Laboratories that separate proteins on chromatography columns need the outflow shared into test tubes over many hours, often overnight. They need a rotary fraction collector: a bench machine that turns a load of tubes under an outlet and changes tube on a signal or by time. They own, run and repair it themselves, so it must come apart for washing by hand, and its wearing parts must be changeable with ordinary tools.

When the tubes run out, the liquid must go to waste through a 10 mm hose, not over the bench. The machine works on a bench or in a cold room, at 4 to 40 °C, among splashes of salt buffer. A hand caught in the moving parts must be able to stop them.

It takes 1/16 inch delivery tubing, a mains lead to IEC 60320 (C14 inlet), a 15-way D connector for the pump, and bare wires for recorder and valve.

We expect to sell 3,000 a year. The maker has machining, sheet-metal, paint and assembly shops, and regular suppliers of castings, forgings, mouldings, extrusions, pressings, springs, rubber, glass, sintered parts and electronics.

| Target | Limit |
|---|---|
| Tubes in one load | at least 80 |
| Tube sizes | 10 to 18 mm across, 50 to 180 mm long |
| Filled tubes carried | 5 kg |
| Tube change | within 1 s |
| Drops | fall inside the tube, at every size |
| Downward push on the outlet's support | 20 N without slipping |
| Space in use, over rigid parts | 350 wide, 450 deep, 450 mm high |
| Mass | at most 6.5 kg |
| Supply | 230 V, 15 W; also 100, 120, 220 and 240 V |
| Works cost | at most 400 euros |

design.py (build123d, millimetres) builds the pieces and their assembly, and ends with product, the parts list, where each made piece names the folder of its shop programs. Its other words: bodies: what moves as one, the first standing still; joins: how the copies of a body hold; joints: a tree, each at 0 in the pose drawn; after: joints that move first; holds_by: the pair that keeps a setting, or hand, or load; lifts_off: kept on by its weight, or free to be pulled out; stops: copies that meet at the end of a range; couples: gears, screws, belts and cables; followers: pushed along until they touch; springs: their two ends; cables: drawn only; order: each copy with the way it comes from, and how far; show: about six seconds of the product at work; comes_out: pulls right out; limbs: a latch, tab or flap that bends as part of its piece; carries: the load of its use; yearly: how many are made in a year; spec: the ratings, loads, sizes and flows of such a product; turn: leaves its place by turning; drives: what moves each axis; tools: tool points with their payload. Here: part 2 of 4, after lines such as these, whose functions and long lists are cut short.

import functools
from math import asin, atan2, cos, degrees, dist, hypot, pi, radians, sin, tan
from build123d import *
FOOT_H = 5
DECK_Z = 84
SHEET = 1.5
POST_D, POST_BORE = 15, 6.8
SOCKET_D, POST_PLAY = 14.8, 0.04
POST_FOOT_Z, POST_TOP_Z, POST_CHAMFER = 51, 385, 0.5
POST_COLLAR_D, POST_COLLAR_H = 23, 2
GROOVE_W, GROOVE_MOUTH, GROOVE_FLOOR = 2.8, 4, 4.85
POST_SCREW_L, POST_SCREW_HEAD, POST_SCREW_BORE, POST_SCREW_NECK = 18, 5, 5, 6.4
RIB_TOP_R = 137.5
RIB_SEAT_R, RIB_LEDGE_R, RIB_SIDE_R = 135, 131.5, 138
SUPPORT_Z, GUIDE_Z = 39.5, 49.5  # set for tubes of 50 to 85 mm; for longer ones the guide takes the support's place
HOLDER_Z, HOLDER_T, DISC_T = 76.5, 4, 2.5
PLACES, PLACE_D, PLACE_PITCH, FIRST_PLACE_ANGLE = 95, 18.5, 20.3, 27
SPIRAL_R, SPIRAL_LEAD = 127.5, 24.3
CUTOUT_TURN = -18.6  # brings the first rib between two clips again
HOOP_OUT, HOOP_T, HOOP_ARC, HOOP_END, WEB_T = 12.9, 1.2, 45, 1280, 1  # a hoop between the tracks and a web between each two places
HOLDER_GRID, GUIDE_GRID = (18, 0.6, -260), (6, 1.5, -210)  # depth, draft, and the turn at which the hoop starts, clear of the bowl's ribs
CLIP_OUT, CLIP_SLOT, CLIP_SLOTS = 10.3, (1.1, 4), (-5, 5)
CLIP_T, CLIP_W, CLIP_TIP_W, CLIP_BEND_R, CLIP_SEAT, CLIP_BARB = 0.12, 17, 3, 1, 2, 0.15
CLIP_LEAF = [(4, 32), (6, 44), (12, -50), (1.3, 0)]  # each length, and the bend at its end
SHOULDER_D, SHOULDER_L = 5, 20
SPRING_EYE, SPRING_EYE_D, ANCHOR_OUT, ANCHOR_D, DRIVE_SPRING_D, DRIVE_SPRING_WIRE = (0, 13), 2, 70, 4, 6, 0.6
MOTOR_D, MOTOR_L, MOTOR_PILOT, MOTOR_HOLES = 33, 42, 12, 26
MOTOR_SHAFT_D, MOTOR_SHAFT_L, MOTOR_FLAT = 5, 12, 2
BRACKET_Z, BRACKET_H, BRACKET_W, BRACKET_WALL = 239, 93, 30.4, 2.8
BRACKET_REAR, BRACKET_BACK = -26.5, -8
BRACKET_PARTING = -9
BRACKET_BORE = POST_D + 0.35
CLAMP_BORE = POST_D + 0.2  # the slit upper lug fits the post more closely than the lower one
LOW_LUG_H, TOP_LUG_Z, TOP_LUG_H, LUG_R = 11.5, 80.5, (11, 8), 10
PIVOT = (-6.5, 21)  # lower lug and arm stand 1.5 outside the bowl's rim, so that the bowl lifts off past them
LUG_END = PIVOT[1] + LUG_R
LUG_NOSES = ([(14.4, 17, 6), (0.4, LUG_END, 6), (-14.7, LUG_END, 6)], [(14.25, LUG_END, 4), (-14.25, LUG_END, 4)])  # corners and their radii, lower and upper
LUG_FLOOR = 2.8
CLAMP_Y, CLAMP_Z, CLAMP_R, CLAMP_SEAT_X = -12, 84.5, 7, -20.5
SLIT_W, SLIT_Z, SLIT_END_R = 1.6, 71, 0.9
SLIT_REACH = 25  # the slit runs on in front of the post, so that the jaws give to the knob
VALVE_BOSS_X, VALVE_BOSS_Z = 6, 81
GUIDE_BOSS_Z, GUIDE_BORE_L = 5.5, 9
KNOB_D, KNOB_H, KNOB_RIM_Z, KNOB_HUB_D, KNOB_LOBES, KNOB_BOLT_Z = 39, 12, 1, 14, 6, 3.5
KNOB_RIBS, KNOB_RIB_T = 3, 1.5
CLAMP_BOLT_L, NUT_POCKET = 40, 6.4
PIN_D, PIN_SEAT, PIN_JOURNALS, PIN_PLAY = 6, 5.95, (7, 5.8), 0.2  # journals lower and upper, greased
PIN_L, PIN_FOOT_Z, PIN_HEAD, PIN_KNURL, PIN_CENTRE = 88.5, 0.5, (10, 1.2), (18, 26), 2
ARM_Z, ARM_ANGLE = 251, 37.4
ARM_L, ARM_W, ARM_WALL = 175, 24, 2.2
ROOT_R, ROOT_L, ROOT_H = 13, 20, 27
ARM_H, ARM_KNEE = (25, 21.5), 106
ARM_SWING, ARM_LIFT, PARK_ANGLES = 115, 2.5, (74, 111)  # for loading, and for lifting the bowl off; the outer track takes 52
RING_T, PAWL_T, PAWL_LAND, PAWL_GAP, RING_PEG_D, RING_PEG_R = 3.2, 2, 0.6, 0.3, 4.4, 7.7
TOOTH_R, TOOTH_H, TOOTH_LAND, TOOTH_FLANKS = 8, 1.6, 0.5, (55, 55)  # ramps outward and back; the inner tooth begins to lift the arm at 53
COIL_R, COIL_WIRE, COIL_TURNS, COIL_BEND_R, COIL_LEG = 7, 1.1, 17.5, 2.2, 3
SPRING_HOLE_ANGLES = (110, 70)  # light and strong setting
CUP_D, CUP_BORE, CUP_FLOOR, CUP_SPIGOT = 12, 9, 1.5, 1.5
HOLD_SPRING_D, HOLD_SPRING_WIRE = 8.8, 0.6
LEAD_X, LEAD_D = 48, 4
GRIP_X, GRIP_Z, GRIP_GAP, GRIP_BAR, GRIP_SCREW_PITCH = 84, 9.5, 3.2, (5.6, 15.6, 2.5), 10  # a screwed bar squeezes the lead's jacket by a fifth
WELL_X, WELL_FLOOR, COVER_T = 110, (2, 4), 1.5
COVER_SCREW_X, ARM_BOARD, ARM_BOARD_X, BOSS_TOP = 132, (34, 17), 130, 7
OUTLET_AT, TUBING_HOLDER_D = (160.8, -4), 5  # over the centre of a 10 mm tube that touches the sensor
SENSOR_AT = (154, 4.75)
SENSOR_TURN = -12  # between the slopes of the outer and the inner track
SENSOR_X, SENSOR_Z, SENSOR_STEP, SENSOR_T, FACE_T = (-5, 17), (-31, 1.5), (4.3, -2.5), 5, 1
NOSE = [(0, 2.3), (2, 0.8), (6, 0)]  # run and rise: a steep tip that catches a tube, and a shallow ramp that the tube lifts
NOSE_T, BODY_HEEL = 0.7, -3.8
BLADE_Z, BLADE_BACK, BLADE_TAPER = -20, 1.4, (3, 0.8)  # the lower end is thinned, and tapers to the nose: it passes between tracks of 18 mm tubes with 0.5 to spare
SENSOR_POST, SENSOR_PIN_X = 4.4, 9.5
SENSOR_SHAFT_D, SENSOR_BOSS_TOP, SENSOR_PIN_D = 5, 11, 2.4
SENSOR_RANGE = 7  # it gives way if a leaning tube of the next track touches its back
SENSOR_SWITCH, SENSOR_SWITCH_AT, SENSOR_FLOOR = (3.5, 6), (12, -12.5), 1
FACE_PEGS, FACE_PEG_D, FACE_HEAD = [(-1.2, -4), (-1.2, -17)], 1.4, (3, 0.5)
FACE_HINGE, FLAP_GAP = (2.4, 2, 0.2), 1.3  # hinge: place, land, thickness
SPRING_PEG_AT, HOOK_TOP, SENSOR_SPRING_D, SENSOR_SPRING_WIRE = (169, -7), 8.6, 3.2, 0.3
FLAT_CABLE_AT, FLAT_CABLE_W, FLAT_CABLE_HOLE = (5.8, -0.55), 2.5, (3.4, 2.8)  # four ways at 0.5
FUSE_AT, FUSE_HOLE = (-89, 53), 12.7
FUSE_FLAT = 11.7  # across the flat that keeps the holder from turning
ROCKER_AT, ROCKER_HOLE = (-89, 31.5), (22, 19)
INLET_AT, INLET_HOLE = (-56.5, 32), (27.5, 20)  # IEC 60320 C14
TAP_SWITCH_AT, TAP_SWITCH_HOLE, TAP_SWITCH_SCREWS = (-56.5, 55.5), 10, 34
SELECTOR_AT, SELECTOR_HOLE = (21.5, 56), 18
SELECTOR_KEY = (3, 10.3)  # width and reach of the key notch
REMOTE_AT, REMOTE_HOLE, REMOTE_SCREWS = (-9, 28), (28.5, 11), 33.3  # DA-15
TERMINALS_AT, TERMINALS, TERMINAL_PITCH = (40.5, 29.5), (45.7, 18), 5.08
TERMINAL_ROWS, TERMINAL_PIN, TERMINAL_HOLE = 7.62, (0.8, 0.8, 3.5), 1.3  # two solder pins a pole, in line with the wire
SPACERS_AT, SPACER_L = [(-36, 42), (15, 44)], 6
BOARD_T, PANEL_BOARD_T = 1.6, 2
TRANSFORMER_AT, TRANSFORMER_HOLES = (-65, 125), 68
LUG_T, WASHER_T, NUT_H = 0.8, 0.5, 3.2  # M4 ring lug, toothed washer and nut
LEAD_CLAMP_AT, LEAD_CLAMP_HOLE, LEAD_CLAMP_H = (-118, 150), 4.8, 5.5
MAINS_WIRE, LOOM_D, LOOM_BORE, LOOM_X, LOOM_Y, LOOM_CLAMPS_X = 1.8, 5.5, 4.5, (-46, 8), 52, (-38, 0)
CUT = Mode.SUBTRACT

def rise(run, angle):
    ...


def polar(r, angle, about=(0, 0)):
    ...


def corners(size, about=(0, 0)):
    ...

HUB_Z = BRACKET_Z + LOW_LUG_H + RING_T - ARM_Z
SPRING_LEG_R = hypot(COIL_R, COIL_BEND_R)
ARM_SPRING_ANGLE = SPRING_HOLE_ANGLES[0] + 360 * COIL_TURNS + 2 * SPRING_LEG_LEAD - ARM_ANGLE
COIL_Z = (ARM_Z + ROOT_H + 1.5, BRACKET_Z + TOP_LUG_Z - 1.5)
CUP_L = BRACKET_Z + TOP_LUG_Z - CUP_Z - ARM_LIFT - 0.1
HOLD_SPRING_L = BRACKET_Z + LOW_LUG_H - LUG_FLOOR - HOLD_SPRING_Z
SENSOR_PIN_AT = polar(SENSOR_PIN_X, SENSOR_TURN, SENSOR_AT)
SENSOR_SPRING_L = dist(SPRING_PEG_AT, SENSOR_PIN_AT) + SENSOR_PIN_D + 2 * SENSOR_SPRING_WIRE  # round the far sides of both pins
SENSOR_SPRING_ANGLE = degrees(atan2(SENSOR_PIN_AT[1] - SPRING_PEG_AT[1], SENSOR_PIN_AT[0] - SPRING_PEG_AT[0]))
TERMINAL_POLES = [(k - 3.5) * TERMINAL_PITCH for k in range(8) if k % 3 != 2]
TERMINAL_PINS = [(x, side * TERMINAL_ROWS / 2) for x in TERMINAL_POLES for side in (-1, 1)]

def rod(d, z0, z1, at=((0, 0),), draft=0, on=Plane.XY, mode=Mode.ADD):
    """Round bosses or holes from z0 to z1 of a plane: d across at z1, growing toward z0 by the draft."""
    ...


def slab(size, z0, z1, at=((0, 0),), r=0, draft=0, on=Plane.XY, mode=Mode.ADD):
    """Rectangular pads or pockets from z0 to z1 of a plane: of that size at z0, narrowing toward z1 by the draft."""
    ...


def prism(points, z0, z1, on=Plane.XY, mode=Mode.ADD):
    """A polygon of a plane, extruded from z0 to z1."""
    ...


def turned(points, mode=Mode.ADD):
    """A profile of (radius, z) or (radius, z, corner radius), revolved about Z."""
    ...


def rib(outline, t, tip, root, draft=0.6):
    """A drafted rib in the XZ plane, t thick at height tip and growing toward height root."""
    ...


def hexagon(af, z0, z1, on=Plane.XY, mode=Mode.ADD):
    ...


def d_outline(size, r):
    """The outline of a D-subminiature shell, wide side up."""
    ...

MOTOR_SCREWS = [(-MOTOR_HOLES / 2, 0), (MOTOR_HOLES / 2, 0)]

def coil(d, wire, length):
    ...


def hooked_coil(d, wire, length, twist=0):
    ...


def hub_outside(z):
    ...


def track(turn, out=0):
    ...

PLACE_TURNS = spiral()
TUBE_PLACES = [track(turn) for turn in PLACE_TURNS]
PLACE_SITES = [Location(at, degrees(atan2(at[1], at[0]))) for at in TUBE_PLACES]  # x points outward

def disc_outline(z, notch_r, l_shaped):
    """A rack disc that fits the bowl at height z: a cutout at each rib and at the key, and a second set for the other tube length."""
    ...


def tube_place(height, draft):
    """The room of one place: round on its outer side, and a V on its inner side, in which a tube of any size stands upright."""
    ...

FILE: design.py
def hoop(depth, draft, start):
    """A drafted rib that runs between the tracks: a spiral of tangent arcs, whose centres lie round the bowl's axis."""
    tip, root = HOOP_T / 2, HOOP_T / 2 + rise(depth + 1, draft)
    eccentric = SPIRAL_LEAD * HOOP_ARC / 720 / sin(radians(HOOP_ARC / 2))
    with BuildPart() as part:
        for turn in range(start, HOOP_END, HOOP_ARC):
            heading, r = FIRST_PLACE_ANGLE + turn, hypot(*track(turn + HOOP_ARC / 2, HOOP_OUT - SPIRAL_LEAD))
            centre = (*polar(eccentric, heading + HOOP_ARC / 2 - 90), 0)
            with BuildSketch(Plane(centre, (*polar(1, heading), 0), (*polar(1, heading - 90), 0))):
                Polygon((r - root, 1), (r - tip, -depth), (r + tip, -depth), (r + root, 1), align=None)
            revolve(axis=Axis(centre, (0, 0, 1)), revolution_arc=min(HOOP_ARC, HOOP_END - turn))
    return part.part


def place_web(k, depth, draft, start):
    """The web midway between place k and the next, from the hoop inside them to the hoop outside, or as far out as the hoop begins."""
    (xa, ya), (xb, yb) = TUBE_PLACES[k:k + 2]
    middle, heading = ((xa + xb) / 2, (ya + yb) / 2), degrees(atan2(xa - xb, yb - ya))

    def reach(turns_out):
        run = 0
        for _ in range(8):
            x, y = polar(run, heading, middle)
            turn = PLACE_TURNS[k] + (degrees(atan2(y, x) - atan2(ya, xa)) + 180) % 360 - 180
            run += hypot(*track(max(turn - 360 * turns_out, start), HOOP_OUT - SPIRAL_LEAD)) - hypot(x, y)
        return run

    inner, outer = reach(0), reach(1)
    with BuildPart() as part:
        slab((outer - inner + 2 * rise(depth, draft), WEB_T + 2 * rise(depth, draft)), 0.5, 0.5 - depth, [((inner + outer) / 2, 0)], draft=draft, on=Plane(Location((*middle, 0), heading)))
    return part.part


def disc_grid(depth, draft, start):
    """The ribs under a disc. Under 95 tubes of 18 mm the holder sinks 0.5 at the hub (1.3 after creep), and the guide bears 1.6 N a place where 9 N (3 after creep) would buckle it."""
    return [hoop(depth, draft, start), *[place_web(k, depth, draft, start) for k in range(PLACES - 2)]]


def make_tube_guide():
    outline, place, grid = disc_outline(GUIDE_Z, RIB_SEAT_R - 0.4, [CUTOUT_TURN]), tube_place(DISC_T, 1), disc_grid(*GUIDE_GRID)
    with BuildPart() as part:
        extrude(outline, amount=DISC_T)
        rod(2 * hub_outside(GUIDE_Z) + 1, 0, DISC_T, draft=1, mode=CUT)
        add(grid)
        with Locations(*PLACE_SITES):
            add(place, mode=CUT)
    return part.part


def clip_slots(grow=0):
    """The two slots over a clip's tabs; they open into its seat by the strip's thickness."""
    with BuildPart() as part:
        slab([s + 2 * grow for s in CLIP_SLOT], CLIP_SEAT, HOLDER_T, [(CLIP_OUT + CLIP_SLOT[0] / 2, y) for y in CLIP_SLOTS])
    return part.part


def make_tube_holder():
    outline, bore, slots = disc_outline(HOLDER_Z, RIB_TOP_R - 0.35, []), tube_place(HOLDER_T, 1), clip_slots()
    grid = disc_grid(*HOLDER_GRID)
    with BuildPart() as place:
        add(bore)
        add(slots)
        slab((7, CLIP_W + 0.3), 0, CLIP_SEAT, [(CLIP_OUT + CLIP_T - 3.5, 0)])  # the clip's seat
    with BuildPart() as part:
        extrude(outline, amount=HOLDER_T, taper=0.7)
        mirror(about=Plane.XY.offset(HOLDER_T / 2), mode=Mode.REPLACE)  # widest at the top, where the mould parts
        rod(2 * hub_outside(HOLDER_Z) + 0.7, 0, HOLDER_T, draft=1, mode=CUT)
        add(grid)
        with Locations(*PLACE_SITES):
            add(place.part, mode=CUT)
    return part.part


def clip_leaf(behind=0):
    """The corners of a clip's leaf from its root down, so far behind the face that the tube touches."""
    at, angle, points = (0, 0), -90, [(behind, 0)]
    for length, bend in CLIP_LEAF:
        at = polar(length, angle, at)
        points.append(polar(behind / cos(radians(bend / 2)), angle + 90 - bend / 2, at))
        angle -= bend
    return points


def clip_edge():
    """Half the outline of the flat clip, as (across, up): a barbed tab, the shoulder, and the leaf's taper at each corner."""
    top, near, far = HOLDER_T - 0.2, *[CLIP_SLOTS[1] + side * (CLIP_SLOT[1] / 2 - 0.1) for side in (-1, 1)]
    tab = [(near, CLIP_SEAT), (near, top), (far - 0.2, top), (far + 0.1 + CLIP_BARB, CLIP_SEAT + 0.7), (far, CLIP_SEAT + 0.5), (far, CLIP_SEAT), (CLIP_W / 2, CLIP_SEAT)]
    down = [sum(length for length, _ in CLIP_LEAF[:k]) for k in range(len(CLIP_LEAF) + 1)]
    return tab, [((CLIP_W + (CLIP_TIP_W - CLIP_W) * min(s / down[-2], 1)) / 2, -s) for s in down]


def make_tube_clip():
    """A tapered leaf that pushes a tube into its V: 1 N on one of 10 mm, 1.2 N on 12 mm, 1.9 N and 960 MPa on 18 mm, with its tip 2 mm over the guide. The holder backs its root over the whole width."""
    front, back, (tab, taper) = clip_leaf(), clip_leaf(CLIP_T), clip_edge()
    side = [*tab, *[(y, z) for (y, _), (_, z) in zip(taper[:-1], clip_leaf(CLIP_T / 2))], (CLIP_TIP_W / 2, front[-1][1] - 1)]
    with BuildPart() as part:
        with BuildSketch(Plane.XZ) as profile:
            Polygon((0, HOLDER_T), *front[1:], *reversed(back[1:]), (CLIP_T, HOLDER_T), align=None)
            for a, b, (_, bend) in zip(front[1:-1], back[1:], CLIP_LEAF):
                for corner, outside in ((a, bend < 0), (b, bend > 0)):
                    fillet(profile.vertices().sort_by_distance((*corner, 0))[0], CLIP_BEND_R + outside * CLIP_T)
        extrude(amount=CLIP_W, both=True)
        prism([*[(-y, z) for y, z in side], *reversed(side)], -PLACE_D, 1, Plane.YZ, Mode.INTERSECT)
    return part.part


# ---------------------------------------------------------------- post and bracket

POST_L, POST_FOOT_L = POST_TOP_Z - POST_FOOT_Z, DECK_Z + POST_COLLAR_H - POST_FOOT_Z
POST_THREAD_L = 16


def post_section():
    with BuildSketch() as section:
        Circle(POST_D / 2)
        Circle(POST_BORE / 2, mode=CUT)
        half, mouth, r = GROOVE_W / 2, GROOVE_MOUTH / 2, POST_D / 2
        Polygon((-half, -GROOVE_FLOOR), (-half, -r + 1), (-mouth - 0.3, -r), (-mouth - 0.3, -r - 1), (mouth + 0.3, -r - 1), (mouth + 0.3, -r), (half, -r + 1), (half, -GROOVE_FLOOR), align=None, mode=CUT)
    return section.sketch


def make_post():
    section, foot = post_section(), (SOCKET_D - POST_PLAY) / 2
    with BuildPart() as part:
        extrude(section, amount=POST_L)
        turned([(foot - 0.5, 0), (POST_D, 0), (POST_D, POST_FOOT_L), (foot, POST_FOOT_L), (foot, 0.5)], CUT)
        rod(8, 0, POST_THREAD_L, mode=CUT)  # M8
        turned([(POST_D / 2 - POST_CHAMFER, POST_L), (POST_D / 2 + POST_CHAMFER, POST_L), (POST_D / 2 + POST_CHAMFER, POST_L - 2 * POST_CHAMFER)], CUT)
        rod(POST_BORE, POST_L, POST_L - POST_CHAMFER, draft=45, mode=CUT)
    return part.part


def make_post_screw():  # M8, hollow for the lead, tightened to 2 N m
    neck = POST_SCREW_NECK / 2
    with BuildPart() as part:
        hexagon(13, -POST_SCREW_HEAD, 0)
        turned([(0, 0), (4, 0), (4, 2), (neck, 2), (neck, 4.5), (4, 4.5), (4, POST_SCREW_L - 0.9), (3.1, POST_SCREW_L), (0, POST_SCREW_L)])
        rod(POST_SCREW_BORE, -POST_SCREW_HEAD, POST_SCREW_L, mode=CUT)
    return part.part


def lug_outline(nose, inset=0):
    """The plan of one of the bracket's lugs: from the back wall, round the post, to the rounded corners of its nose."""
    half, root = BRACKET_W / 2, BRACKET_PARTING - inset
    with BuildSketch() as outline:
        Polygon((-half, root), (half, root), *[corner[:2] for corner in nose], align=None)
        for x, y, r in nose:
            fillet(outline.vertices().sort_by_distance((x, y, 0))[0], r)
        if inset:
            offset(amount=-inset)
    return outline.sketch


def lug_gap():
    """The drafted room between the lugs."""
    tip, half = LUG_END + 1, BRACKET_W / 2
    low = [(y, LOW_LUG_H + rise(PIVOT[1] - LUG_R - y, 0.6)) for y in (BRACKET_PARTING, tip)]
    high = [(y, TOP_LUG_Z + rise(y - PIVOT[1], 0.6)) for y in (tip, BRACKET_PARTING)]
    with BuildPart() as part:
        prism(low + high, -half, half, Plane.YZ)
    return part.part


def lug_pocket(nose, start, z0, z1, boss=0):
    """The coring of a lug round the post and the pivot's boss, from y = start on, open at z0."""
    outline = lug_outline(nose, 2)
    with BuildPart() as part:
        base = Plane.XY.offset(z0)
        with BuildSketch(base) as plan:
            add(outline)
            with Locations((0, start)):
                Rectangle(40, 20, align=(Align.CENTER, Align.MAX), mode=CUT)
        extrude(plan.sketch if z1 > z0 else -plan.sketch.face(), amount=abs(z1 - z0), taper=1)
        rod(POST_D + 4.6, z1, z0, draft=1, mode=CUT)
        if boss:
            rod(boss, z1, z0, [PIVOT], 1, mode=CUT)
    return part.part


@functools.cache
def bracket_pockets():
    return [lug_pocket(LUG_NOSES[0], -7.5, 0, LOW_LUG_H - LUG_FLOOR), lug_pocket(LUG_NOSES[1], -4, TOP_LUG_Z + TOP_LUG_H[0], TOP_LUG_Z + 2.6, PIN_D + 4)]


RING_PEGS = [polar(RING_PEG_R, angle) for angle in (280, 10)]
RING_HOLES = [(PIVOT[0] + x, PIVOT[1] + y) for x, y in RING_PEGS]
SPRING_HOLES = [polar(SPRING_LEG_R, angle, PIVOT) for angle in SPRING_HOLE_ANGLES]
BRACKET_BACKWARD = Plane.XZ  # its z runs toward the rear


def make_bracket():
    half, rear, back, parting = BRACKET_W / 2, -BRACKET_REAR, -BRACKET_BACK, -BRACKET_PARTING
    wall = back + BRACKET_WALL
    top, tip = TOP_LUG_Z + TOP_LUG_H[0], LUG_END
    low_lug, top_lug = [lug_outline(nose) for nose in LUG_NOSES]
    pockets, gap = bracket_pockets(), lug_gap()
    with BuildPart() as lugs:
        extrude(low_lug, amount=LOW_LUG_H + 1)
        extrude(Plane.XY.offset(TOP_LUG_Z - 1) * top_lug, amount=TOP_LUG_H[0] + 1)
        add(gap, mode=CUT)
        prism([(-parting, 0), (tip + 1, 0.45), (tip + 1, -1), (-parting, -1)], -half, half, Plane.YZ, CUT)
        prism([(-parting, top), (8, top - 0.2), (tip + 1, TOP_LUG_Z + TOP_LUG_H[1]), (tip + 1, top + 1), (-parting, top + 1)], -half, half, Plane.YZ, CUT)
    with BuildPart() as part:
        # The channel: two cheeks on a back wall
        slab((BRACKET_W, BRACKET_H), parting, rear, [(0, BRACKET_H / 2)], draft=0.6, on=BRACKET_BACKWARD)
        fillet(part.faces().sort_by(Axis.Y)[0].edges().filter_by(Axis.X), 9)
        slab((BRACKET_W - 2 * BRACKET_WALL + 0.4, BRACKET_H + 10), rear, wall, [(0, BRACKET_H / 2)], draft=0.6, on=BRACKET_BACKWARD, mode=CUT)
        prism([(-wall - 1, top - 0.05), (-parting, top), (-parting, top + 3), (-wall - 1, top + 3)], -half + BRACKET_WALL, half - BRACKET_WALL, Plane.YZ, CUT)
        slab((BRACKET_W, top), parting, back, [(0, top / 2)], draft=8, on=BRACKET_BACKWARD)
        for side in (-1, 1):
            x = side * (half - BRACKET_WALL / 2)
            prism([(-parting, top - 1), (-2, top - 1), (-parting, BRACKET_H)], x - BRACKET_WALL / 2 + (side < 0) * 1.1, x + BRACKET_WALL / 2 - (side > 0) * 1.1, Plane.YZ)
        add(lugs.part)
        # Clamp barrel and the seat of the knob
        with BuildSketch(Plane.YZ):
            with BuildLine():
                arc = CenterArc((CLAMP_Y, CLAMP_Z), CLAMP_R - 0.15, 91, 178)
                Polyline(arc @ 0, (-parting, CLAMP_Z + CLAMP_R - 0.1), (-parting, CLAMP_Z - CLAMP_R + 0.1), arc @ 1)
            make_face()
        extrude(amount=half - 1, both=True)
        seat = (-CLAMP_SEAT_X - half + 2.5, 2 * CLAMP_R - 0.4)
        for reach in (-CLAMP_Y + CLAMP_R, -CLAMP_Y - CLAMP_R + 0.5):
            slab(seat, parting, reach, [(CLAMP_SEAT_X + seat[0] / 2, CLAMP_Z)], 1, 0.6, BRACKET_BACKWARD)
        # Cross ribs, the two bosses for a valve, the guide boss, and the gate pad with its pip
        slab((BRACKET_W - 3, 1.9), parting, rear - 0.5, [(0, VALVE_BOSS_Z)], draft=0.6, on=BRACKET_BACKWARD)
        slab((BRACKET_W - 3, 2.6), parting, rear - 0.5, [(0, LOW_LUG_H)], draft=0.6, on=BRACKET_BACKWARD)
        valve = [(-VALVE_BOSS_X, VALVE_BOSS_Z), (VALVE_BOSS_X, VALVE_BOSS_Z)]
        rod(6.4, parting, rear, valve, 0.6, BRACKET_BACKWARD)
        rod(3.4, rear, rear - 9, valve, 0.6, BRACKET_BACKWARD, CUT)
        rod(9.8, parting, rear, [(0, GUIDE_BOSS_Z)], 0.6, BRACKET_BACKWARD)
        slab((5.6, 3), parting, rear - 1, [(0, LOW_LUG_H - 1.5)], draft=0.6, on=BRACKET_BACKWARD)
        rod(5.4, rear, rear - GUIDE_BORE_L, [(0, GUIDE_BOSS_Z)], 0.6, BRACKET_BACKWARD, CUT)
        rod(21, wall - 1, wall + 0.3, [(0, BRACKET_H / 2)], 20, BRACKET_BACKWARD)
        rod(3, wall, wall + 1.1, [(0, BRACKET_H / 2)], 10, BRACKET_BACKWARD)
        # Coring, and the holes of pin, spring and stop ring
        for pocket in pockets:
            add(pocket, mode=CUT)
        rod(PIN_JOURNALS[0] + PIN_PLAY, 0, LOW_LUG_H + 1, [PIVOT], mode=CUT)
        rod(PIN_JOURNALS[1] + PIN_PLAY, TOP_LUG_Z - 1, top, [PIVOT], mode=CUT)
        rod(COIL_WIRE + 0.6, TOP_LUG_Z - 1, TOP_LUG_Z + 3, SPRING_HOLES, mode=CUT)
        rod(RING_PEG_D + 0.1, LOW_LUG_H - 3, LOW_LUG_H + 1, RING_HOLES, mode=CUT)
        # Post bores, slit, bolt hole, nut pocket and guide thread
        rod(BRACKET_BORE, -1, LOW_LUG_H + 1, mode=CUT)
        rod(CLAMP_BORE, TOP_LUG_Z - 1, BRACKET_H, mode=CUT)
        rod(BRACKET_BORE, -0.1, 0.6, draft=30, mode=CUT)
        slab((SLIT_W + 0.3, BRACKET_H + 2 - SLIT_Z), rear, 6, [(0, (BRACKET_H + 2 + SLIT_Z) / 2)], SLIT_END_R, 0.6, BRACKET_BACKWARD, CUT)  # through the rib too
        slab((SLIT_W + 0.3, SLIT_REACH), BRACKET_H, TOP_LUG_Z - 1, [(0, SLIT_REACH / 2)], SLIT_END_R, 0.6, mode=CUT)
        rod(6.4, CLAMP_SEAT_X - 1, half, [(CLAMP_Y, CLAMP_Z)], on=Plane.YZ, mode=CUT)
        hexagon(9.92, half - NUT_POCKET, half + 1, Plane((0, CLAMP_Y, CLAMP_Z), (0, 1, 0), (1, 0, 0)), CUT)
        rod(4, 6, rear - 1, [(0, GUIDE_BOSS_Z)], on=BRACKET_BACKWARD, mode=CUT)  # M4
    return part.part


def knob_lobes(inset, top):
    """The knob's scalloped rim, or the room inside it."""
    with BuildPart() as part:
        rod(KNOB_D - 0.4 - 2 * inset, KNOB_RIM_Z, top, draft=1)
        rod(20 + 2 * inset, top, KNOB_RIM_Z, [polar(KNOB_D / 2 + 8, 360 * (k + 0.25) / KNOB_LOBES) for k in range(KNOB_LOBES)], 1, mode=CUT)
        fillet([e for e in part.edges() if e.geom_type != GeomType.LINE and abs(e.center().Z - (KNOB_RIM_Z + top) / 2) < 1], 4 - inset)
    return part.part


def make_lock_knob():
    outer, inner = knob_lobes(0, KNOB_H), knob_lobes(2.6, KNOB_H - 3.6)
    bolt = make_clamp_bolt()
    r = KNOB_D / 2
    web = rib([(KNOB_HUB_D / 2 - 1, KNOB_RIM_Z + 1), (r - 1.8, KNOB_RIM_Z + 1), (r - 1.8, KNOB_H - 3), (KNOB_HUB_D / 2 - 1, KNOB_H - 3)], KNOB_RIB_T, KNOB_RIM_Z + 1, KNOB_H - 3, 1)
    with BuildPart() as part:
        add(outer)
        with BuildSketch(Plane.XZ):
            with BuildLine():
                crown = TangentArc((0, KNOB_H), (r + 0.5, KNOB_H - 2), tangent=(1, 0))
                Polyline(crown @ 1, (r + 0.5, 0), (0, 0), crown @ 0)
            make_face()
        revolve(axis=Axis.Z, mode=Mode.INTERSECT)
        add(inner, mode=CUT)
        rod(KNOB_HUB_D, KNOB_H - 2, 0, draft=1)
        with PolarLocations(0, KNOB_RIBS, 270 / KNOB_LOBES):
            add(web)
        with Locations((0, 0, KNOB_BOLT_Z)):
            add(bolt, mode=CUT)
    return part.part

# ---------------------------------------------------------------- arm

def make_stop_ring():
    """The arm's pawl rests along +x; the ring holds a wall with both end stops, and two parking teeth that a push of 1.5 N at the arm's tip passes either way."""
    gap, top, crest = PAWL_T / 2 + 0.03, RING_T + ARM_LIFT + 3, RING_T + TOOTH_H
    outward, back = [rise(TOOTH_H, 90 - flank) for flank in TOOTH_FLANKS]
    heel, foot = rise(PAWL_GAP, 90 - TOOTH_FLANKS[1]) - PAWL_LAND / 2 - 0.03, back + TOOTH_LAND + outward
    tooth = [(heel, 1), (heel, RING_T), (heel - back, crest), (heel - back - TOOTH_LAND, crest), (heel - foot, RING_T), (heel - foot, 1)]
    with BuildPart() as part:
        with BuildSketch(Plane.XZ.rotated((0, 0, ARM_SWING + 13))):
            Polygon((6.3, 0), (9.4, 0), (9.3, top), (6.4, top), align=None)
        revolve(axis=Axis.Z, revolution_arc=360 - ARM_SWING - 26)
        for angle, way in ((0, -1), (ARM_SWING, 1)):
            slab((3.4, 2.4), 0, top, [(7.7, way * (gap + 1.24))], draft=0.6, on=Plane.XY.rotated((0, 0, angle)))
        for angle in PARK_ANGLES:
            prism(tooth, TOOTH_R, LUG_R + 1, Plane.YZ.rotated((0, 0, angle)))
        rod(2 * LUG_R + 0.4, 0, top, mode=Mode.INTERSECT)
        rod(2 * LUG_R + 0.4, 0, RING_T)
        rod(RING_PEG_D, 0, -2.8, RING_PEGS, on=Plane.XY.rotated((0, 0, 180 - ARM_ANGLE)))
        rod(PIN_JOURNALS[0] + PIN_PLAY, 0, RING_T, mode=CUT)
        rod(PIN_JOURNALS[0] + PIN_PLAY, 0, 0.5, draft=45, mode=CUT)
    return part.part


def pin_profile():
    """From the tapered tip down: upper journal, seat, the shoulder that the press stops on, lower journal, head."""
    (low, high), (head, head_h) = PIN_JOURNALS, PIN_HEAD
    shoulder, seat = [ARM_Z + z - BRACKET_Z - PIN_FOOT_Z for z in (HUB_Z, ROOT_H)]
    return [(high - 1.6, PIN_L), (high, PIN_L - 2), (high, seat + 1), (PIN_D, seat), (PIN_D, shoulder), (low - 0.3, shoulder), (low, shoulder - 0.3), (low, head_h), (head, head_h), (head, 0)]


def make_pivot_pin():  # knurled where it sits in the arm
    with BuildPart() as part:
        turned([(0, PIN_L - PIN_CENTRE / 2), (PIN_CENTRE / 2, PIN_L), *[(d / 2, z) for d, z in pin_profile()], (0, 0)])
    return part.part


def make_spring_cup():
    """The arbor of the arm's spring. It stands on the arm's spigot, leads the pin to the upper lug, and its top ends the arm's lift."""
    with BuildPart() as part:
        rod(CUP_D, CUP_L, 0, draft=-0.55)
        rod(CUP_BORE, CUP_L - CUP_FLOOR, 0, draft=-0.55, mode=CUT)
        rod(PIN_JOURNALS[1] + PIN_PLAY, 0, CUP_L, mode=CUT)
        rod(PIN_JOURNALS[1] + PIN_PLAY, CUP_L - CUP_FLOOR, CUP_L - CUP_FLOOR + 0.6, draft=45, mode=CUT)
    return part.part


def make_hold_spring():
    return coil(HOLD_SPRING_D, HOLD_SPRING_WIRE, HOLD_SPRING_L)


def make_arm_spring():
    """A left-hand open coil with an axial leg at each end; it starts on +x, and winds up as the arm swings out."""
    height = COIL_Z[1] - COIL_Z[0]
    with BuildPart() as part:
        with BuildLine() as path:
            helix = Helix(height / COIL_TURNS, height, COIL_R, lefthand=True)
            for end, way in ((0, -1), (1, 1)):
                heading = (helix % end) * way
                climb = asin(abs(heading.Z))
                flat = Vector(heading.X, heading.Y).normalized()
                leg = lambda length: helix @ end + flat * COIL_BEND_R + Vector(0, 0, way * length)
                knee = leg(COIL_BEND_R * cos(climb) / (1 - sin(climb)))
                TangentArc(helix @ end, knee, tangent=heading)
                Line(knee, leg(COIL_BEND_R + COIL_LEG))
        wire = Wire.combine(path.edges())[0]
        with BuildSketch(Plane(wire @ 0, z_dir=wire % 0)):
            Circle(COIL_WIRE / 2)
        sweep(path=wire)
    return part.part


def arm_top(x):
    return ARM_H[0] + (ARM_H[1] - ARM_H[0]) * min((x - ROOT_L - 4) / (ARM_KNEE - ROOT_L - 4), 1)


@functools.cache
def arm_body(inset=0):
    """The arm's outer form, or the channel inside it."""
    root, half, end = ROOT_R - inset, ARM_W / 2 - inset, WELL_X - inset if inset else ARM_L
    with BuildPart() as part:
        with BuildSketch() as plan:
            with BuildLine():
                barrel = CenterArc((0, 0), root, 90, 180)
                Polyline(barrel @ 1, (ROOT_L - 3, -root), (ROOT_L + 6, -half), (end, -half), (end, half), (ROOT_L + 6, half), (ROOT_L - 3, root), barrel @ 0)
            make_face()
            fillet(plan.vertices().group_by(Axis.X)[-1], 1.2 if inset else 2)
        extrude(amount=ROOT_H + 1, taper=0.8)
        side = [(-ROOT_R - 1, ROOT_H), (ROOT_L, ROOT_H), (ROOT_L + 4, ARM_H[0]), (ARM_KNEE, ARM_H[1]), (ARM_L + 1, ARM_H[1])]
        with BuildSketch(Plane.XZ) as profile:
            Polygon(*[(x, z - inset) for x, z in side], (ARM_L + 1, -1), (-ROOT_R - 1, -1), align=None)
            fillet(profile.vertices().filter_by_position(Axis.X, 0, ARM_KNEE + 1), 2.5)
        extrude(amount=ARM_W, both=True, mode=Mode.INTERSECT)
        if not inset:
            crown = [e for f in part.faces() if f.normal_at().Z > 0.5 for e in f.edges()]
            fillet([e for e in crown if crown.count(e) == 1], 0.7)
    return part.part


WELL = (ARM_L - ARM_WALL - WELL_X, ARM_W - 2 * ARM_WALL - 0.6)
WELL_AT = (WELL_X + WELL[0] / 2 - 0.3, 0)
COVER = (WELL[0] + 1.8, WELL[1] + 1.8)
SENSOR_PIN_ENDS = [polar(SENSOR_PIN_X, SENSOR_TURN + turn, SENSOR_AT) for turn in (0.5, SENSOR_RANGE - 0.5)]
LEAD_Z = 12.5
GRIP_SCREWS = [(GRIP_X, side * GRIP_SCREW_PITCH / 2) for side in (-1, 1)]


def lead_notch():
    with BuildPart() as part:
        slab((4, LEAD_D + 1.4), ARM_H[1] + 1, LEAD_Z - 3, [(WELL_X - 1.2, 0)], draft=1)
    return part.part


def make_arm():
    under, floor = WELL_FLOOR
    notch = lead_notch()
    toe = HUB_Z + PAWL_GAP
    with BuildPart() as pawl:  # bevelled on both sides to climb the parking teeth
        add(rib([(-4, toe), (-ROOT_R + 1, toe), (-ROOT_R + 1.3, ROOT_H - 1), (-4, ROOT_H - 1)], PAWL_T, toe, ROOT_H - 1))
        for side in (-1, 1):
            land = side * PAWL_LAND / 2
            prism([(land, toe), (land + side * 2, toe + rise(2, TOOTH_FLANKS[1])), (land + side * 2, toe)], -ROOT_R, 0, Plane.YZ, CUT)
    web = rib([(4, 9), (ROOT_L + 6, ARM_H[0] - 2), (ROOT_L + 6, ARM_H[0] - 1), (ROOT_L, ROOT_H - 1), (4, ROOT_H - 1)], 1.4, 9, ROOT_H)
    with BuildPart() as part:
        add(arm_body())
        add(arm_body(ARM_WALL), mode=CUT)
        # Hub with its pawl and the spring cup's spigot
        rod(PIN_D + 4, ROOT_H - 1, HUB_Z, draft=0.6)
        rod(CUP_BORE - 1.5, ROOT_H, ROOT_H + CUP_SPIGOT, draft=22)
        add(pawl.part)
        add(web)
        rod(PIN_SEAT, 0, ROOT_H + CUP_SPIGOT, mode=CUT)
        rod(PIN_SEAT, HUB_Z, HUB_Z + 0.5, draft=15, mode=CUT)
        rod(COIL_WIRE + 0.4, ROOT_H, ROOT_H - ARM_WALL - 0.1, [polar(SPRING_LEG_R, ARM_SPRING_ANGLE)], 10, mode=CUT)
        rod(LEAD_D + 2, ARM_H[1] - 1, ROOT_H, [(LEAD_X, 0)], mode=CUT)
        # Saddle and bosses of the cord grip
        ceiling = arm_top(GRIP_X) - ARM_WALL
        rod(4.6, ceiling + 1, GRIP_Z, GRIP_SCREWS, 0.6)
        slab((1.8, GRIP_SCREW_PITCH), ceiling + 1, GRIP_Z + GRIP_GAP, [(GRIP_X, 0)], draft=0.6)
        rod(1.65, GRIP_Z, ceiling - 0.5, GRIP_SCREWS, 0.6, mode=CUT)
        # Well for the sensor's spring and board, with the ledge of its cover
        slab((WELL[0] + 0.6, WELL[1] + 0.6), 0, under, [WELL_AT], 1, 3, mode=CUT)
        slab(WELL, ARM_H[1], floor, [WELL_AT], 1, 0.6, mode=CUT)
        slab([s + 0.2 for s in COVER], ARM_H[1], ARM_H[1] - COVER_T, [WELL_AT], 1.3, 1, mode=CUT)
        add(notch, mode=CUT)
        rod(5.6, floor - 1, BOSS_TOP, [(COVER_SCREW_X, 0)], 2)
        rod(2.2, floor - 1, BOSS_TOP, corners((ARM_BOARD[0] - 5, ARM_BOARD[1] - 4), (ARM_BOARD_X, 0)), 2)
        rod(SENSOR_SHAFT_D + 3, floor - 1, SENSOR_BOSS_TOP, [SENSOR_AT], 1)
        slab((3, 2.4), floor - 1, SENSOR_BOSS_TOP, [(SENSOR_AT[0], WELL[1] / 2 - 0.4)], draft=1)
        rod(7.2, floor - 1, BOSS_TOP + 1, [OUTLET_AT], 1)  # clears the sensor's spring by 0.3
        slab((2, 3.2), floor - 1, BOSS_TOP + 1, [(OUTLET_AT[0], 1 - WELL[1] / 2)], draft=1)
        rod(SENSOR_PIN_D, floor - 1, HOOK_TOP, [SPRING_PEG_AT], 0.6)
        rod(2.5, 0, BOSS_TOP, [(COVER_SCREW_X, 0)], mode=CUT)
        rod(SENSOR_SHAFT_D + 0.1, 0, SENSOR_BOSS_TOP, [SENSOR_AT], mode=CUT)
        rod(TUBING_HOLDER_D, 0, BOSS_TOP + 1, [OUTLET_AT], mode=CUT)
        slab(FLAT_CABLE_HOLE, 0, floor, [FLAT_CABLE_AT], 0.5, on=Plane(Location((*SENSOR_AT, 0), SENSOR_TURN + SENSOR_RANGE / 2)), mode=CUT)
        with BuildSketch():
            SlotCenterPoint([(a + b) / 2 for a, b in zip(*SENSOR_PIN_ENDS)], SENSOR_PIN_ENDS[1], SENSOR_PIN_D + 0.2)
        extrude(amount=floor, mode=CUT)
    return part.part


def make_cord_grip():
    """Two screws draw it onto the arm's bosses, so that no pull on the lead reaches its plug."""
    with BuildPart() as part:
        slab(GRIP_BAR[:2], 0, -GRIP_BAR[2], [(GRIP_X, 0)], 2, 1)
        rod(2.4, 0, -GRIP_BAR[2], GRIP_SCREWS, 1, mode=CUT)
    return part.part


def make_arm_cover():
    foot = BOSS_TOP + BOARD_T - ARM_H[1]
    with BuildPart() as part:
        slab(COVER, 0, -COVER_T, [WELL_AT], 1.2, 1)
        slab((2.6, LEAD_D + 1), 0, -COVER_T, [(WELL_X - 1.7, 0)], draft=1)
        rod(4.8, -1, foot, [(COVER_SCREW_X, 0)], 0.6)
        rod(1.6, foot, foot + 9, [(COVER_SCREW_X, 0)], 0.6, mode=CUT)
        along_spring = Plane((*SPRING_PEG_AT, 0), (*polar(1, SENSOR_SPRING_ANGLE), 0), (0, 0, 1))
        span = dist(SPRING_PEG_AT, SENSOR_PIN_AT)
        slab((span + 3, 1.5), -1, HOOK_TOP + 0.15 - ARM_H[1], [(span / 2, 0)], draft=0.6, on=along_spring)  # keeps the sensor's spring on its pins
        rod(TUBING_HOLDER_D + 0.8, 0, -COVER_T, [OUTLET_AT], mode=CUT)
        rod(7.2, 0, -0.7, [OUTLET_AT], mode=CUT)
    return part.part


def make_tubing_holder():
    """A soft plug that squeezes 1/16 inch tubing by 0.3; its barb catches under the well's floor."""
    top, r, under = ARM_H[1], TUBING_HOLDER_D / 2, WELL_FLOOR[0]
    with BuildPart() as part:
        turned([(0.65, 0.3), (1.6, 0.3), (r + 0.35, under - 0.4), (r + 0.35, under), (r, under), (r, BOSS_TOP + 1), (r + 0.25, top - 0.7), (3.5, top - 0.7), (3.5, top), (1.65, top), (1.3, 5), (0.65, 3.3)])
    return part.part


def sensor_outline(heel, step):
    x1, (z0, z1), xs = SENSOR_X[1], SENSOR_Z, SENSOR_STEP[0]
    with BuildSketch() as outline:
        Polygon((heel, z0), (x1, z0), (x1, step), (xs, step), (xs, z1), (heel, z1), align=None)
        fillet(outline.vertices().group_by(Axis.Y)[0], 2.2)
        fillet(outline.vertices().sort_by_distance((x1, step, 0))[0], 1.5)
    return outline.sketch


SENSOR_RIM = SENSOR_T / 2 - FACE_T
SENSOR_HEAD_Z = SENSOR_Z[1] - 2.5


def face_line(behind):
    """The plan of the sensor's face from nose to tip, so far behind its outer side; the nose ends thinner."""
    y = -SENSOR_T / 2
    return [*[(SENSOR_X[0] + run, y + up + (behind if run else min(behind, NOSE_T))) for run, up in NOSE], (SENSOR_X[1], y + behind)]


def make_sensor_body():
    x1, (z0, z1), (xs, zs), half = SENSOR_X[1], SENSOR_Z, SENSOR_STEP, SENSOR_T / 2
    outline, floor, hinge = sensor_outline(BODY_HEEL, zs), SENSOR_FLOOR - half, FACE_HINGE[0] - FACE_HINGE[1] / 2
    with BuildPart() as part:
        extrude(Plane.XZ * outline, amount=half, both=True)
        prism([*face_line(FACE_T), (x1, -SENSOR_T), (SENSOR_X[0], -SENSOR_T)], z0, z1, mode=CUT)
        # Room for the flap to bend into, the thin lower end, and the switch's seat
        prism([(hinge, z0), (x1, z0), (x1, z1), (hinge, z1)], SENSOR_RIM - FLAP_GAP, half, Plane.XZ, CUT)
        prism([(BODY_HEEL, BLADE_BACK - BLADE_TAPER[1]), (BODY_HEEL + BLADE_TAPER[0], BLADE_BACK), (x1, BLADE_BACK), (x1, half), (BODY_HEEL, half)], z0, BLADE_Z, mode=CUT)
        slab((x1 - 4.6, 12.4), SENSOR_RIM, floor, [(x1 / 2 + 1, SENSOR_SWITCH_AT[1])], 1, 1, Plane.XZ, CUT)
        slab([s + 1.9 for s in SENSOR_SWITCH], floor - 0.5, floor + 1.2, [SENSOR_SWITCH_AT], on=Plane.XZ)
        slab([s + 0.2 for s in SENSOR_SWITCH], floor, floor + 2, [SENSOR_SWITCH_AT], on=Plane.XZ, mode=CUT)
        rod(FACE_PEG_D + 0.1, half, -half, FACE_PEGS, on=Plane.XZ, mode=CUT)
        # Head and post that reach up into the arm
        slab((xs + half, SENSOR_T), SENSOR_HEAD_Z, z1, [((xs - half) / 2, 0)])
        slab((SENSOR_POST, half + 1.3), zs, z1, [(SENSOR_PIN_X, (half - 1.3) / 2)])
        # Shaft with its snap ring groove, and the spring pin
        r, top = SENSOR_SHAFT_D / 2 - 0.06, SENSOR_BOSS_TOP
        turned([(0, z1 - 1), (r, z1 - 1), (r, top), (1.6, top), (1.6, top + 0.75), (r, top + 0.75), (r, top + 2.2), (r - 0.4, top + 2.8), (0, top + 2.8)])
        rod(SENSOR_PIN_D, z1 - 1, HOOK_TOP, [(SENSOR_PIN_X, 0)])
    return part.part


def make_sensor_face(staked=True):
    """A nose that is staked to the body, and a flap on a living hinge that presses the switch."""
    (z0, z1), half, (head_d, head_h) = SENSOR_Z, SENSOR_T / 2, FACE_HEAD
    outline, mark = sensor_outline(SENSOR_X[0], SENSOR_STEP[1] - 0.25), 6.5
    with BuildPart() as part:
        extrude(Plane.XZ * outline, amount=half, both=True)
        prism([*face_line(0), *reversed(face_line(FACE_T))], z0, z1, mode=Mode.INTERSECT)
        slab((SENSOR_T + 10.5, 2 * SENSOR_T), SENSOR_HEAD_Z - 0.25, z1, [(5, 0)], mode=CUT)
        # Hinge and pegs
        slab((FACE_HINGE[1] + 0.55, 80), SENSOR_RIM, half - FACE_HINGE[2], [(FACE_HINGE[0], 0)], draft=20, on=Plane.XZ, mode=CUT)
        rod(FACE_PEG_D, SENSOR_RIM, -half - (0 if staked else head_h * (head_d / FACE_PEG_D) ** 2), FACE_PEGS, on=Plane.XZ)
        if staked:
            rod(head_d, -half, -half - head_h, FACE_PEGS, on=Plane.XZ)
        # The marks that a tube is set by
        for (xa, za), (xb, zb) in (((mark, z0), (mark, z0 + 19)), ((mark + 2, z0), (mark + 7, z0 + 19))):
            prism([(xa - 0.3, za), (xa + 0.3, za), (xb + 0.3, zb), (xb - 0.3, zb)], half - 0.15, SENSOR_T, Plane.XZ, CUT)
        slab((13, 0.5), half - 0.15, SENSOR_T, [(SENSOR_X[1] - 6, SENSOR_STEP[1] - 2.5)], on=Plane.XZ, mode=CUT)
        slab((SENSOR_X[1] - mark, 0.4), half - 0.15, SENSOR_T, [((SENSOR_X[1] + mark) / 2, z0 + 10)], on=Plane.XZ, mode=CUT)
    return part.part


def make_sensor_spring():
    return hooked_coil(SENSOR_SPRING_D, SENSOR_SPRING_WIRE, SENSOR_SPRING_L)


# ---------------------------------------------------------------- standard parts

def pan_screw(d, length, head, high, point=None):
    """ISO 7045, or with a point a tapping screw."""
    r, tip = d / 2, point or 0.12 * d
    with BuildPart() as part:
        with BuildSketch(Plane.XZ):
            with BuildLine():
                Polyline((0, high), (0, -length), (0.2 if point else r - tip, -length), (r, tip - length), (r, 0), (head / 2, 0), (head / 2, 0.45 * high))
                TangentArc((0, high), (head / 2, 0.45 * high), tangent=(1, 0))
            make_face()
        revolve(axis=Axis.Z)
        for size in ((0.55 * head, 0.14 * head), (0.14 * head, 0.55 * head)):
            slab(size, 0.35 * high, high + 1, mode=CUT)
    return part.part


def nut(d, af, high):
    corner = af / 2 / cos(pi / 6) + 0.01
    edge = (corner - af / 2) * 0.8
    with BuildPart() as part:
        hexagon(af, 0, high)
        turned([(d / 2, 0), (af / 2 - 0.01, 0), (corner, edge), (corner, high - edge), (af / 2 - 0.01, high), (d / 2, high)], Mode.INTERSECT)
    return part.part


def ring(bore, d, high):
    with BuildPart() as part:
        rod(d, 0, high)
        rod(bore, 0, high, mode=CUT)
    return part.part


def dowel(d, length):
    r, c = d / 2, d / 10
    with BuildPart() as part:
        turned([(0, 0), (r - c, 0), (r, c), (r, length - c), (r - c, length), (0, length)])
    return part.part


def clinch_nut(d, shank, body, high):
    with BuildPart() as part:
        turned([(d / 2, -0.9), (shank / 2, -0.9), (shank / 2, 0), (body / 2, 0), (body / 2, high), (d / 2, high)])
    return part.part


def e_clip(groove, d, high):
    with BuildPart() as part:
        rod(d, 0, high)
        rod(groove, 0, high, mode=CUT)
        slab((d, 0.82 * groove), 0, high, [(d / 2, 0)], mode=CUT)
    return part.part


def set_screw(d, length, key, dog=None):
    r = d / 2
    point = [(dog[0] / 2, -length), (dog[0] / 2, dog[1] - length), (r, dog[1] + 0.4 - length)] if dog else [(0.76 * r, -length), (r, 0.24 * r - length)]
    with BuildPart() as part:
        turned([(0, -length), *point, (r, 0), (0, 0)])
        hexagon(key, -0.39 * d, 0, mode=CUT)
    return part.part


def make_clamp_bolt():
    head = nut(1, 10, 4)
    with BuildPart() as part:
        add(head)
        turned([(0, -CLAMP_BOLT_L), (2.4, -CLAMP_BOLT_L), (3, 0.6 - CLAMP_BOLT_L), (3, 4), (0, 4)])
    return part.part


def make_earth_stud():
    with BuildPart() as part:
        turned([(0, 0), (2, 0), (2, 11.5), (1.55, 12), (0, 12)])
    return part.part


def make_foot():
    with BuildPart() as part:
        turned([(0, -FOOT_H), (8.4, -FOOT_H), (10, 0), (0, 0)])
    return part.part


def make_shoulder_screw():
    with BuildPart() as part:
        r = SHOULDER_D / 2 - 0.01
        turned([(0, -4), (4.1, -4), (4.5, -3.6), (4.5, 0), (r, 0), (r, SHOULDER_L), (2, SHOULDER_L), (2, SHOULDER_L + 6), (1.55, SHOULDER_L + 6.5), (0, SHOULDER_L + 6.5)])
        hexagon(2.5, -4, -1.8, mode=CUT)
    return part.part


def make_spring_anchor():
    with BuildPart() as part:
        turned([(0, -10), (3.2, -10), (3.5, -9.7), (3.5, -7), (ANCHOR_D / 2, -7), (ANCHOR_D / 2, 0), (1.5, 0), (1.5, 4.6), (1.15, 5), (0, 5)])
        hexagon(2, -10, -8, mode=CUT)
    return part.part


def make_grommet():
    half = ARM_WALL / 2 + 0.02
    with BuildPart() as part:
        turned([(LEAD_D / 2, -half - 1), (4.2, -half - 1), (4.2, -half), (3, -half), (3, half), (4.2, half), (4.2, half + 0.9, 0.7), (LEAD_D / 2, half + 0.9)])
        slab((5, 0.1), -half - 1, half + 1, [(2.5, 0)], mode=CUT)
    return part.part


def make_post_grommet():
    """Pushed into the post's top, it closes on the lead and keeps it off the metal's edge."""
    bore, r = (LEAD_D - 0.4) / 2, POST_BORE / 2 + 0.1
    with BuildPart() as part:
        turned([(bore, -10), (r - 0.6, -10), (r, -8.5), (r, 0), (4.5, 0), (4.5, 1, 0.5), (bore + 1, 1, 0.5), (bore, -1.5)])
        slab((5, 0.1), -10, 1, [(2.5, 0)], mode=CUT)
    return part.part


def make_cable_bush():
    r, length = POST_SCREW_BORE / 2 - 0.02, POST_SCREW_HEAD + POST_SCREW_L + 0.05
    with BuildPart() as part:
        turned([(2.1, -1.2, 0.8), (4.5, -1.2), (4.5, 0), (r, 0), (r, length), (r + 0.35, length), (r - 0.1, length + 1.5), (2.1, length + 1.5)])
        slab((5, 0.8), -1.2, length + 1.5, [(2.5, 0)], mode=CUT)
    return part.part


def cable_clamp(d):
    """Open at the top, so that a cable is pressed in with its plugs on."""
    r, under = LEAD_CLAMP_HOLE / 2 - 0.03, -SHEET - 0.05
    with BuildPart() as part:
        slab((10, 8), 0, LEAD_CLAMP_H + 4, r=1)
        turned([(0, under - 2.5), (r - 0.9, under - 2.5), (r + 0.45, under), (r, under), (r, 0), (0, 0)])
        rod(d, -5, 5, [(0, LEAD_CLAMP_H)], on=Plane.XZ, mode=CUT)
        slab((0.6 * d, 10), LEAD_CLAMP_H, LEAD_CLAMP_H + 4, draft=-8, mode=CUT)
    return part.part


WIDE_TAB, NARROW_TAB, TAB_TAIL = (0.8, 4.8, 8), (0.5, 2.8, 6), 4  # thickness, width and length


def tab_sleeve(tab):
    """Shrunk over a mains tab, whose tip is at z = 0, and over the end of its wire."""
    t, w, length = tab
    with BuildPart() as part:
        slab((MAINS_WIRE + 0.8, w + 0.8), -TAB_TAIL, length - 0.2, r=1.2)
        slab((t - 0.04, w - 0.04), 0, length, mode=CUT)
        rod(MAINS_WIRE + 0.2, -TAB_TAIL, 0, mode=CUT)
    return part.part


def make_ring_lug():
    with BuildPart() as part:
        rod(8, 0, LUG_T)
        slab((4, 9), 0, LUG_T, [(0, -6.5)])
        rod(3.6, 8, 14, [(0, 1.8)], on=Plane.XZ)
        rod(4.3, 0, LUG_T, mode=CUT)
    return part.part


# ---------------------------------------------------------------- bought units; those of the rear panel have its face at z = 0

MOTOR_TABS = [(-5, MOTOR_D / 2 + 2, -MOTOR_L + 4), (5, MOTOR_D / 2 + 2, -MOTOR_L + 4)]


def make_gearmotor():
    r = MOTOR_D / 2
    with BuildPart() as part:
        turned([(0, -MOTOR_L), (r - 1, -MOTOR_L, 1), (r - 1, -19), (r, -19), (r, 0), (MOTOR_PILOT / 2, 0), (MOTOR_PILOT / 2, 2), (MOTOR_SHAFT_D / 2 + 0.02, 2), (MOTOR_SHAFT_D / 2 + 0.02, -8), (0, -8)])
        rod(3, 0, -6, MOTOR_SCREWS, mode=CUT)
        for x, y, z in MOTOR_TABS:
            slab((2.8, 6), z - 0.25, z + 0.25, [(x, y - 3)])
    return part.part


def make_motor_shaft():
    r = MOTOR_SHAFT_D / 2 - 0.01
    with BuildPart() as part:
        turned([(0, -7.9), (r, -7.9), (r, MOTOR_SHAFT_L - 0.4), (r - 0.4, MOTOR_SHAFT_L), (0, MOTOR_SHAFT_L)])
        slab((6, 2), 3.5, MOTOR_SHAFT_L, [(0, MOTOR_FLAT + 1)], mode=CUT)
    return part.part


TRANSFORMER_TAGS = {"primary": [(x, -28, 38) for x in (-13.5, -4.5, 4.5, 13.5)], "secondary": [(x, 28, 38) for x in (-6, 6)]}  # 0, 20, 120, 240 V; 12 V


def make_transformer():
    with BuildPart() as part:
        slab((TRANSFORMER_HOLES + 12, 22), 0, 1, r=2)
        slab((56, 22), 1, 47)
        slab((35, 44), 8, 40, r=4)
        for x, y, z in sum(TRANSFORMER_TAGS.values(), []):
            slab(NARROW_TAB[1:], z - NARROW_TAB[0] / 2, z + NARROW_TAB[0] / 2, [(x, y - 3 * y / abs(y))])
        rod(4.5, 0, 1, [(-TRANSFORMER_HOLES / 2, 0), (TRANSFORMER_HOLES / 2, 0)], mode=CUT)
    return part.part


INLET_PINS, TAB_Z = {"L": (7, 2), "N": (-7, 2), "E": (0, -2)}, -25  # IEC 60320 C14 seen from outside: with earth below, line is on the right


def catches(size):
    """The spring catches that hold a snap-in part behind the panel."""
    for side in (-1, 1):
        x = side * size[0] / 2
        prism([(x - side, -SHEET - 0.05), (x + side * 0.5, -SHEET - 0.05), (x - side * 0.2, -6), (x - side, -6)], -3, 3, Plane.XZ)


def make_mains_inlet():
    with BuildPart() as part:
        slab((31, 24), 0, 3, r=1)
        slab([s - 0.2 for s in INLET_HOLE], 0, -17, r=1)
        catches(INLET_HOLE)
        with BuildSketch(Plane.XY.offset(3)) as mouth:
            Polygon((-12.3, 8.2), (-12.3, -3.4), (-7.5, -8.2), (7.5, -8.2), (12.3, -3.4), (12.3, 8.2), align=None)
            fillet(mouth.vertices(), 2.2)
        extrude(amount=-17, mode=CUT)
        slab((2, 4), -17, -14, INLET_PINS.values(), mode=CUT)
    return part.part


def make_inlet_pin():
    with BuildPart() as part:
        slab((2, 4), -17, -0.5)
        chamfer(part.edges().group_by(Axis.Z)[-1], 0.5)
        slab(WIDE_TAB[:2], TAB_Z, -17)
    return part.part


ROCKER_TABS = corners((12, 10))
ROCKER, ROCKER_PIVOT_Z, ROCKER_THROW = (19.4, 14), -1, 20


def make_mains_switch():
    with BuildPart() as part:
        slab((24, 21), 0, 2, r=1)
        slab([s - 0.2 for s in ROCKER_HOLE], 0, -17, r=1)
        catches(ROCKER_HOLE)
        slab((ROCKER[0] + 0.4, ROCKER[1] + 1.6), 2, -7, mode=CUT)
        rod(2.1, -10.6, 10.6, [(0, ROCKER_PIVOT_Z)], on=Plane.YZ, mode=CUT)
        slab(WIDE_TAB[:2], TAB_Z, -17, ROCKER_TABS)
    return part.part


def make_switch_rocker():
    half = ROCKER[1] / 2
    with BuildPart() as part:
        with BuildSketch(Plane.YZ.rotated((ROCKER_THROW / 2, 0, 0)).shift_origin((0, 0, 0))):
            with BuildLine():
                face = ThreePointArc((-half + 0.9, 5), (0, 3.9), (half - 0.9, 5))
                Polyline(face @ 1, (half, 1), (half - 1, -2), (-half + 1, -2), (-half, 1), face @ 0)
            make_face()
        extrude(amount=ROCKER[0] / 2, both=True)
        rod(2, -10.5, 10.5, on=Plane.YZ)
    return part.part


FUSE_TABS = [(0, 0, -38), (0, 5.5, -28.5)]
FUSE, FUSE_Z, FUSE_CAP_THREAD = (5.2, 20), -25, (9, -8, -2)  # IEC 60127, 5 x 20


def make_fuse_holder():
    with BuildPart() as part:
        turned([(0, -32), (4.1, -32), (4.1, -14), (6.2, -14), (6.2, 0), (7.5, 0), (7.3, 3, 0.6), (5.3, 3), (5.3, -2), (0, -2)])
        slab((FUSE_HOLE, 2), -14, 0, [(0, FUSE_HOLE / 2 - FUSE_FLAT - 0.9)], mode=CUT)
        rod(FUSE_CAP_THREAD[0], FUSE_CAP_THREAD[1] - 2, 0, mode=CUT)
        rod(FUSE[0] + 0.3, FUSE_Z, 0, mode=CUT)
        slab((2.8, 0.5), FUSE_TABS[0][2], -31)
        slab((2.8, 2), -22.5, -22, [(0, 4.75)])
        slab((2.8, 0.5), FUSE_TABS[1][2], -22, [FUSE_TABS[1][:2]])
    return part.part


def make_fuse_cap():
    with BuildPart() as part:
        turned([(0, -2), (4.8, -2), (4.8, 3.2, 0.4), (0, 3.2)])
        rod(*FUSE_CAP_THREAD)
        rod(FUSE[0] + 0.2, FUSE_Z, FUSE_Z + FUSE[1], mode=CUT)
        slab((7, 1.2), 1.8, 4, on=Plane.XY.rotated((0, 0, 15)), mode=CUT)
    return part.part


def make_fuse():
    d, length = FUSE
    with BuildPart() as part:
        rod(d - 0.5, 0, length)
        rod(d, 0, 5)
        rod(d, length - 5, length)
    return part.part


TAP_SWITCH_TABS, TAP_SWITCH_TAB_Z = [(0, 0), (-6, 0), (6, 0)], -19  # common, 0 V, 20 V


def make_tap_switch():
    with BuildPart() as part:
        slab((TAP_SWITCH_SCREWS + 8, 10.5), -SHEET, -SHEET - 3, r=2)
        slab((24, 12.5), -SHEET, -13, r=1)
        rod(4, 0, -5, [(-TAP_SWITCH_SCREWS / 2, 0), (TAP_SWITCH_SCREWS / 2, 0)], mode=CUT)
        slab((9, 6), -SHEET, -4.5, mode=CUT)
        slab((4.5, 5.6), -4.5, -SHEET - 0.3, [(2, 0)])
        slab(NARROW_TAB[:2], TAP_SWITCH_TAB_Z, -13, TAP_SWITCH_TABS)
    return part.part


SELECTOR_TABS = [polar(6, angle) for angle in (90, 210, 330)]  # common, 120 V, 240 V


def make_voltage_selector():
    r = SELECTOR_HOLE / 2 - 0.1
    with BuildPart() as part:
        turned([(0, -19), (r, -19), (r, 0), (11, 0), (10.8, 2.2, 0.5), (8.6, 2.2), (8.6, 1), (8.2, 1), (8.2, 3.2, 0.8), (0, 3.4)])
        catches((SELECTOR_HOLE, 0))
        slab((SELECTOR_KEY[0] - 0.2, 2), -8, 0, [(0, SELECTOR_KEY[1] - 1.2)])
        face = Plane.XY.rotated((0, 0, 52))
        slab((15.4, 1.5), 1.4, 4, on=face, mode=CUT)
        rod(3.4, 0.5, 4, mode=CUT)
        slab((4, 1.4), 1, 3, [(0, -9.6), (0, 9.6)], on=face, mode=CUT)
        slab(NARROW_TAB[:2], TAB_Z, -19, SELECTOR_TABS)
    return part.part


def make_remote_shell():
    outer, inner = d_outline((24, 7.9), 2.5), d_outline((23.2, 7.1), 2.1)
    ears = [(-REMOTE_SCREWS / 2, 0), (REMOTE_SCREWS / 2, 0)]
    with BuildPart() as part:
        slab((39.2, 12.5), -SHEET, -SHEET - 0.8, r=1)
        rod(5, -SHEET, -SHEET - SPACER_L, ears)
        extrude(Plane.XY.offset(-SHEET) * outer, amount=6)
        extrude(Plane.XY.offset(-SHEET - 1) * inner, amount=8, mode=CUT)
        rod(2.5, 0, -SHEET - SPACER_L, ears, mode=CUT)
    return part.part


def make_remote_insert():
    inner = d_outline((23.2, 7.1), 2.1)
    with BuildPart() as part:
        extrude(Plane.XY.offset(-SHEET - SPACER_L) * inner, amount=SPACER_L + 6.2)
        rod(1.1, 0, 5, [((k - (n - 1) / 2) * 2.74, y) for n, y in ((8, 1.42), (7, -1.42)) for k in range(n)], mode=CUT)
    return part.part

def make_terminal_block():
    """Wire and screwdriver both enter square to the board, through the panel's window, which the block fills."""
    foot = -SHEET - SPACER_L
    with BuildPart() as part:
        slab(TERMINALS, foot, 3)
        chamfer(part.edges().group_by(Axis.Z)[-1].sort_by(Axis.Y)[-1], 1.2)
        slab((4.2, 5.8), 3, -2, [(x, -4.2) for x in TERMINAL_POLES], draft=8, mode=CUT)
        rod(3.6, 3, -4, [(x - 0.2, 4) for x in TERMINAL_POLES], mode=CUT)
        slab((2.2, 3.6), 3, -4, [(x + 0.9, 4) for x in TERMINAL_POLES], mode=CUT)
        slab((0.2, TERMINALS[1]), 3, 2.6, [(k * TERMINAL_PITCH, 0) for k in range(-4, 5)], mode=CUT)
        slab((TERMINALS[0], 0.2), 3, 2.6, [(0, 6.8)], mode=CUT)
        slab(TERMINAL_PIN[:2], foot - TERMINAL_PIN[2], foot, TERMINAL_PINS)
    return part.part


def make_spacer():
    return ring(2.7, 4.5, SPACER_L)


PLUG_H, RIBBON_PLUG_H = 10, 14


def wire_plug(ways):
    """A JST XH header with its plug."""
    with BuildPart() as part:
        slab((2.5 * ways + 2.4, 5.75), 0, 7)
        slab((2.5 * ways + 0.8, 4.1), 7, PLUG_H)
        slab((1, 1), 2, 9, [(0, -2.5)])
    return part.part
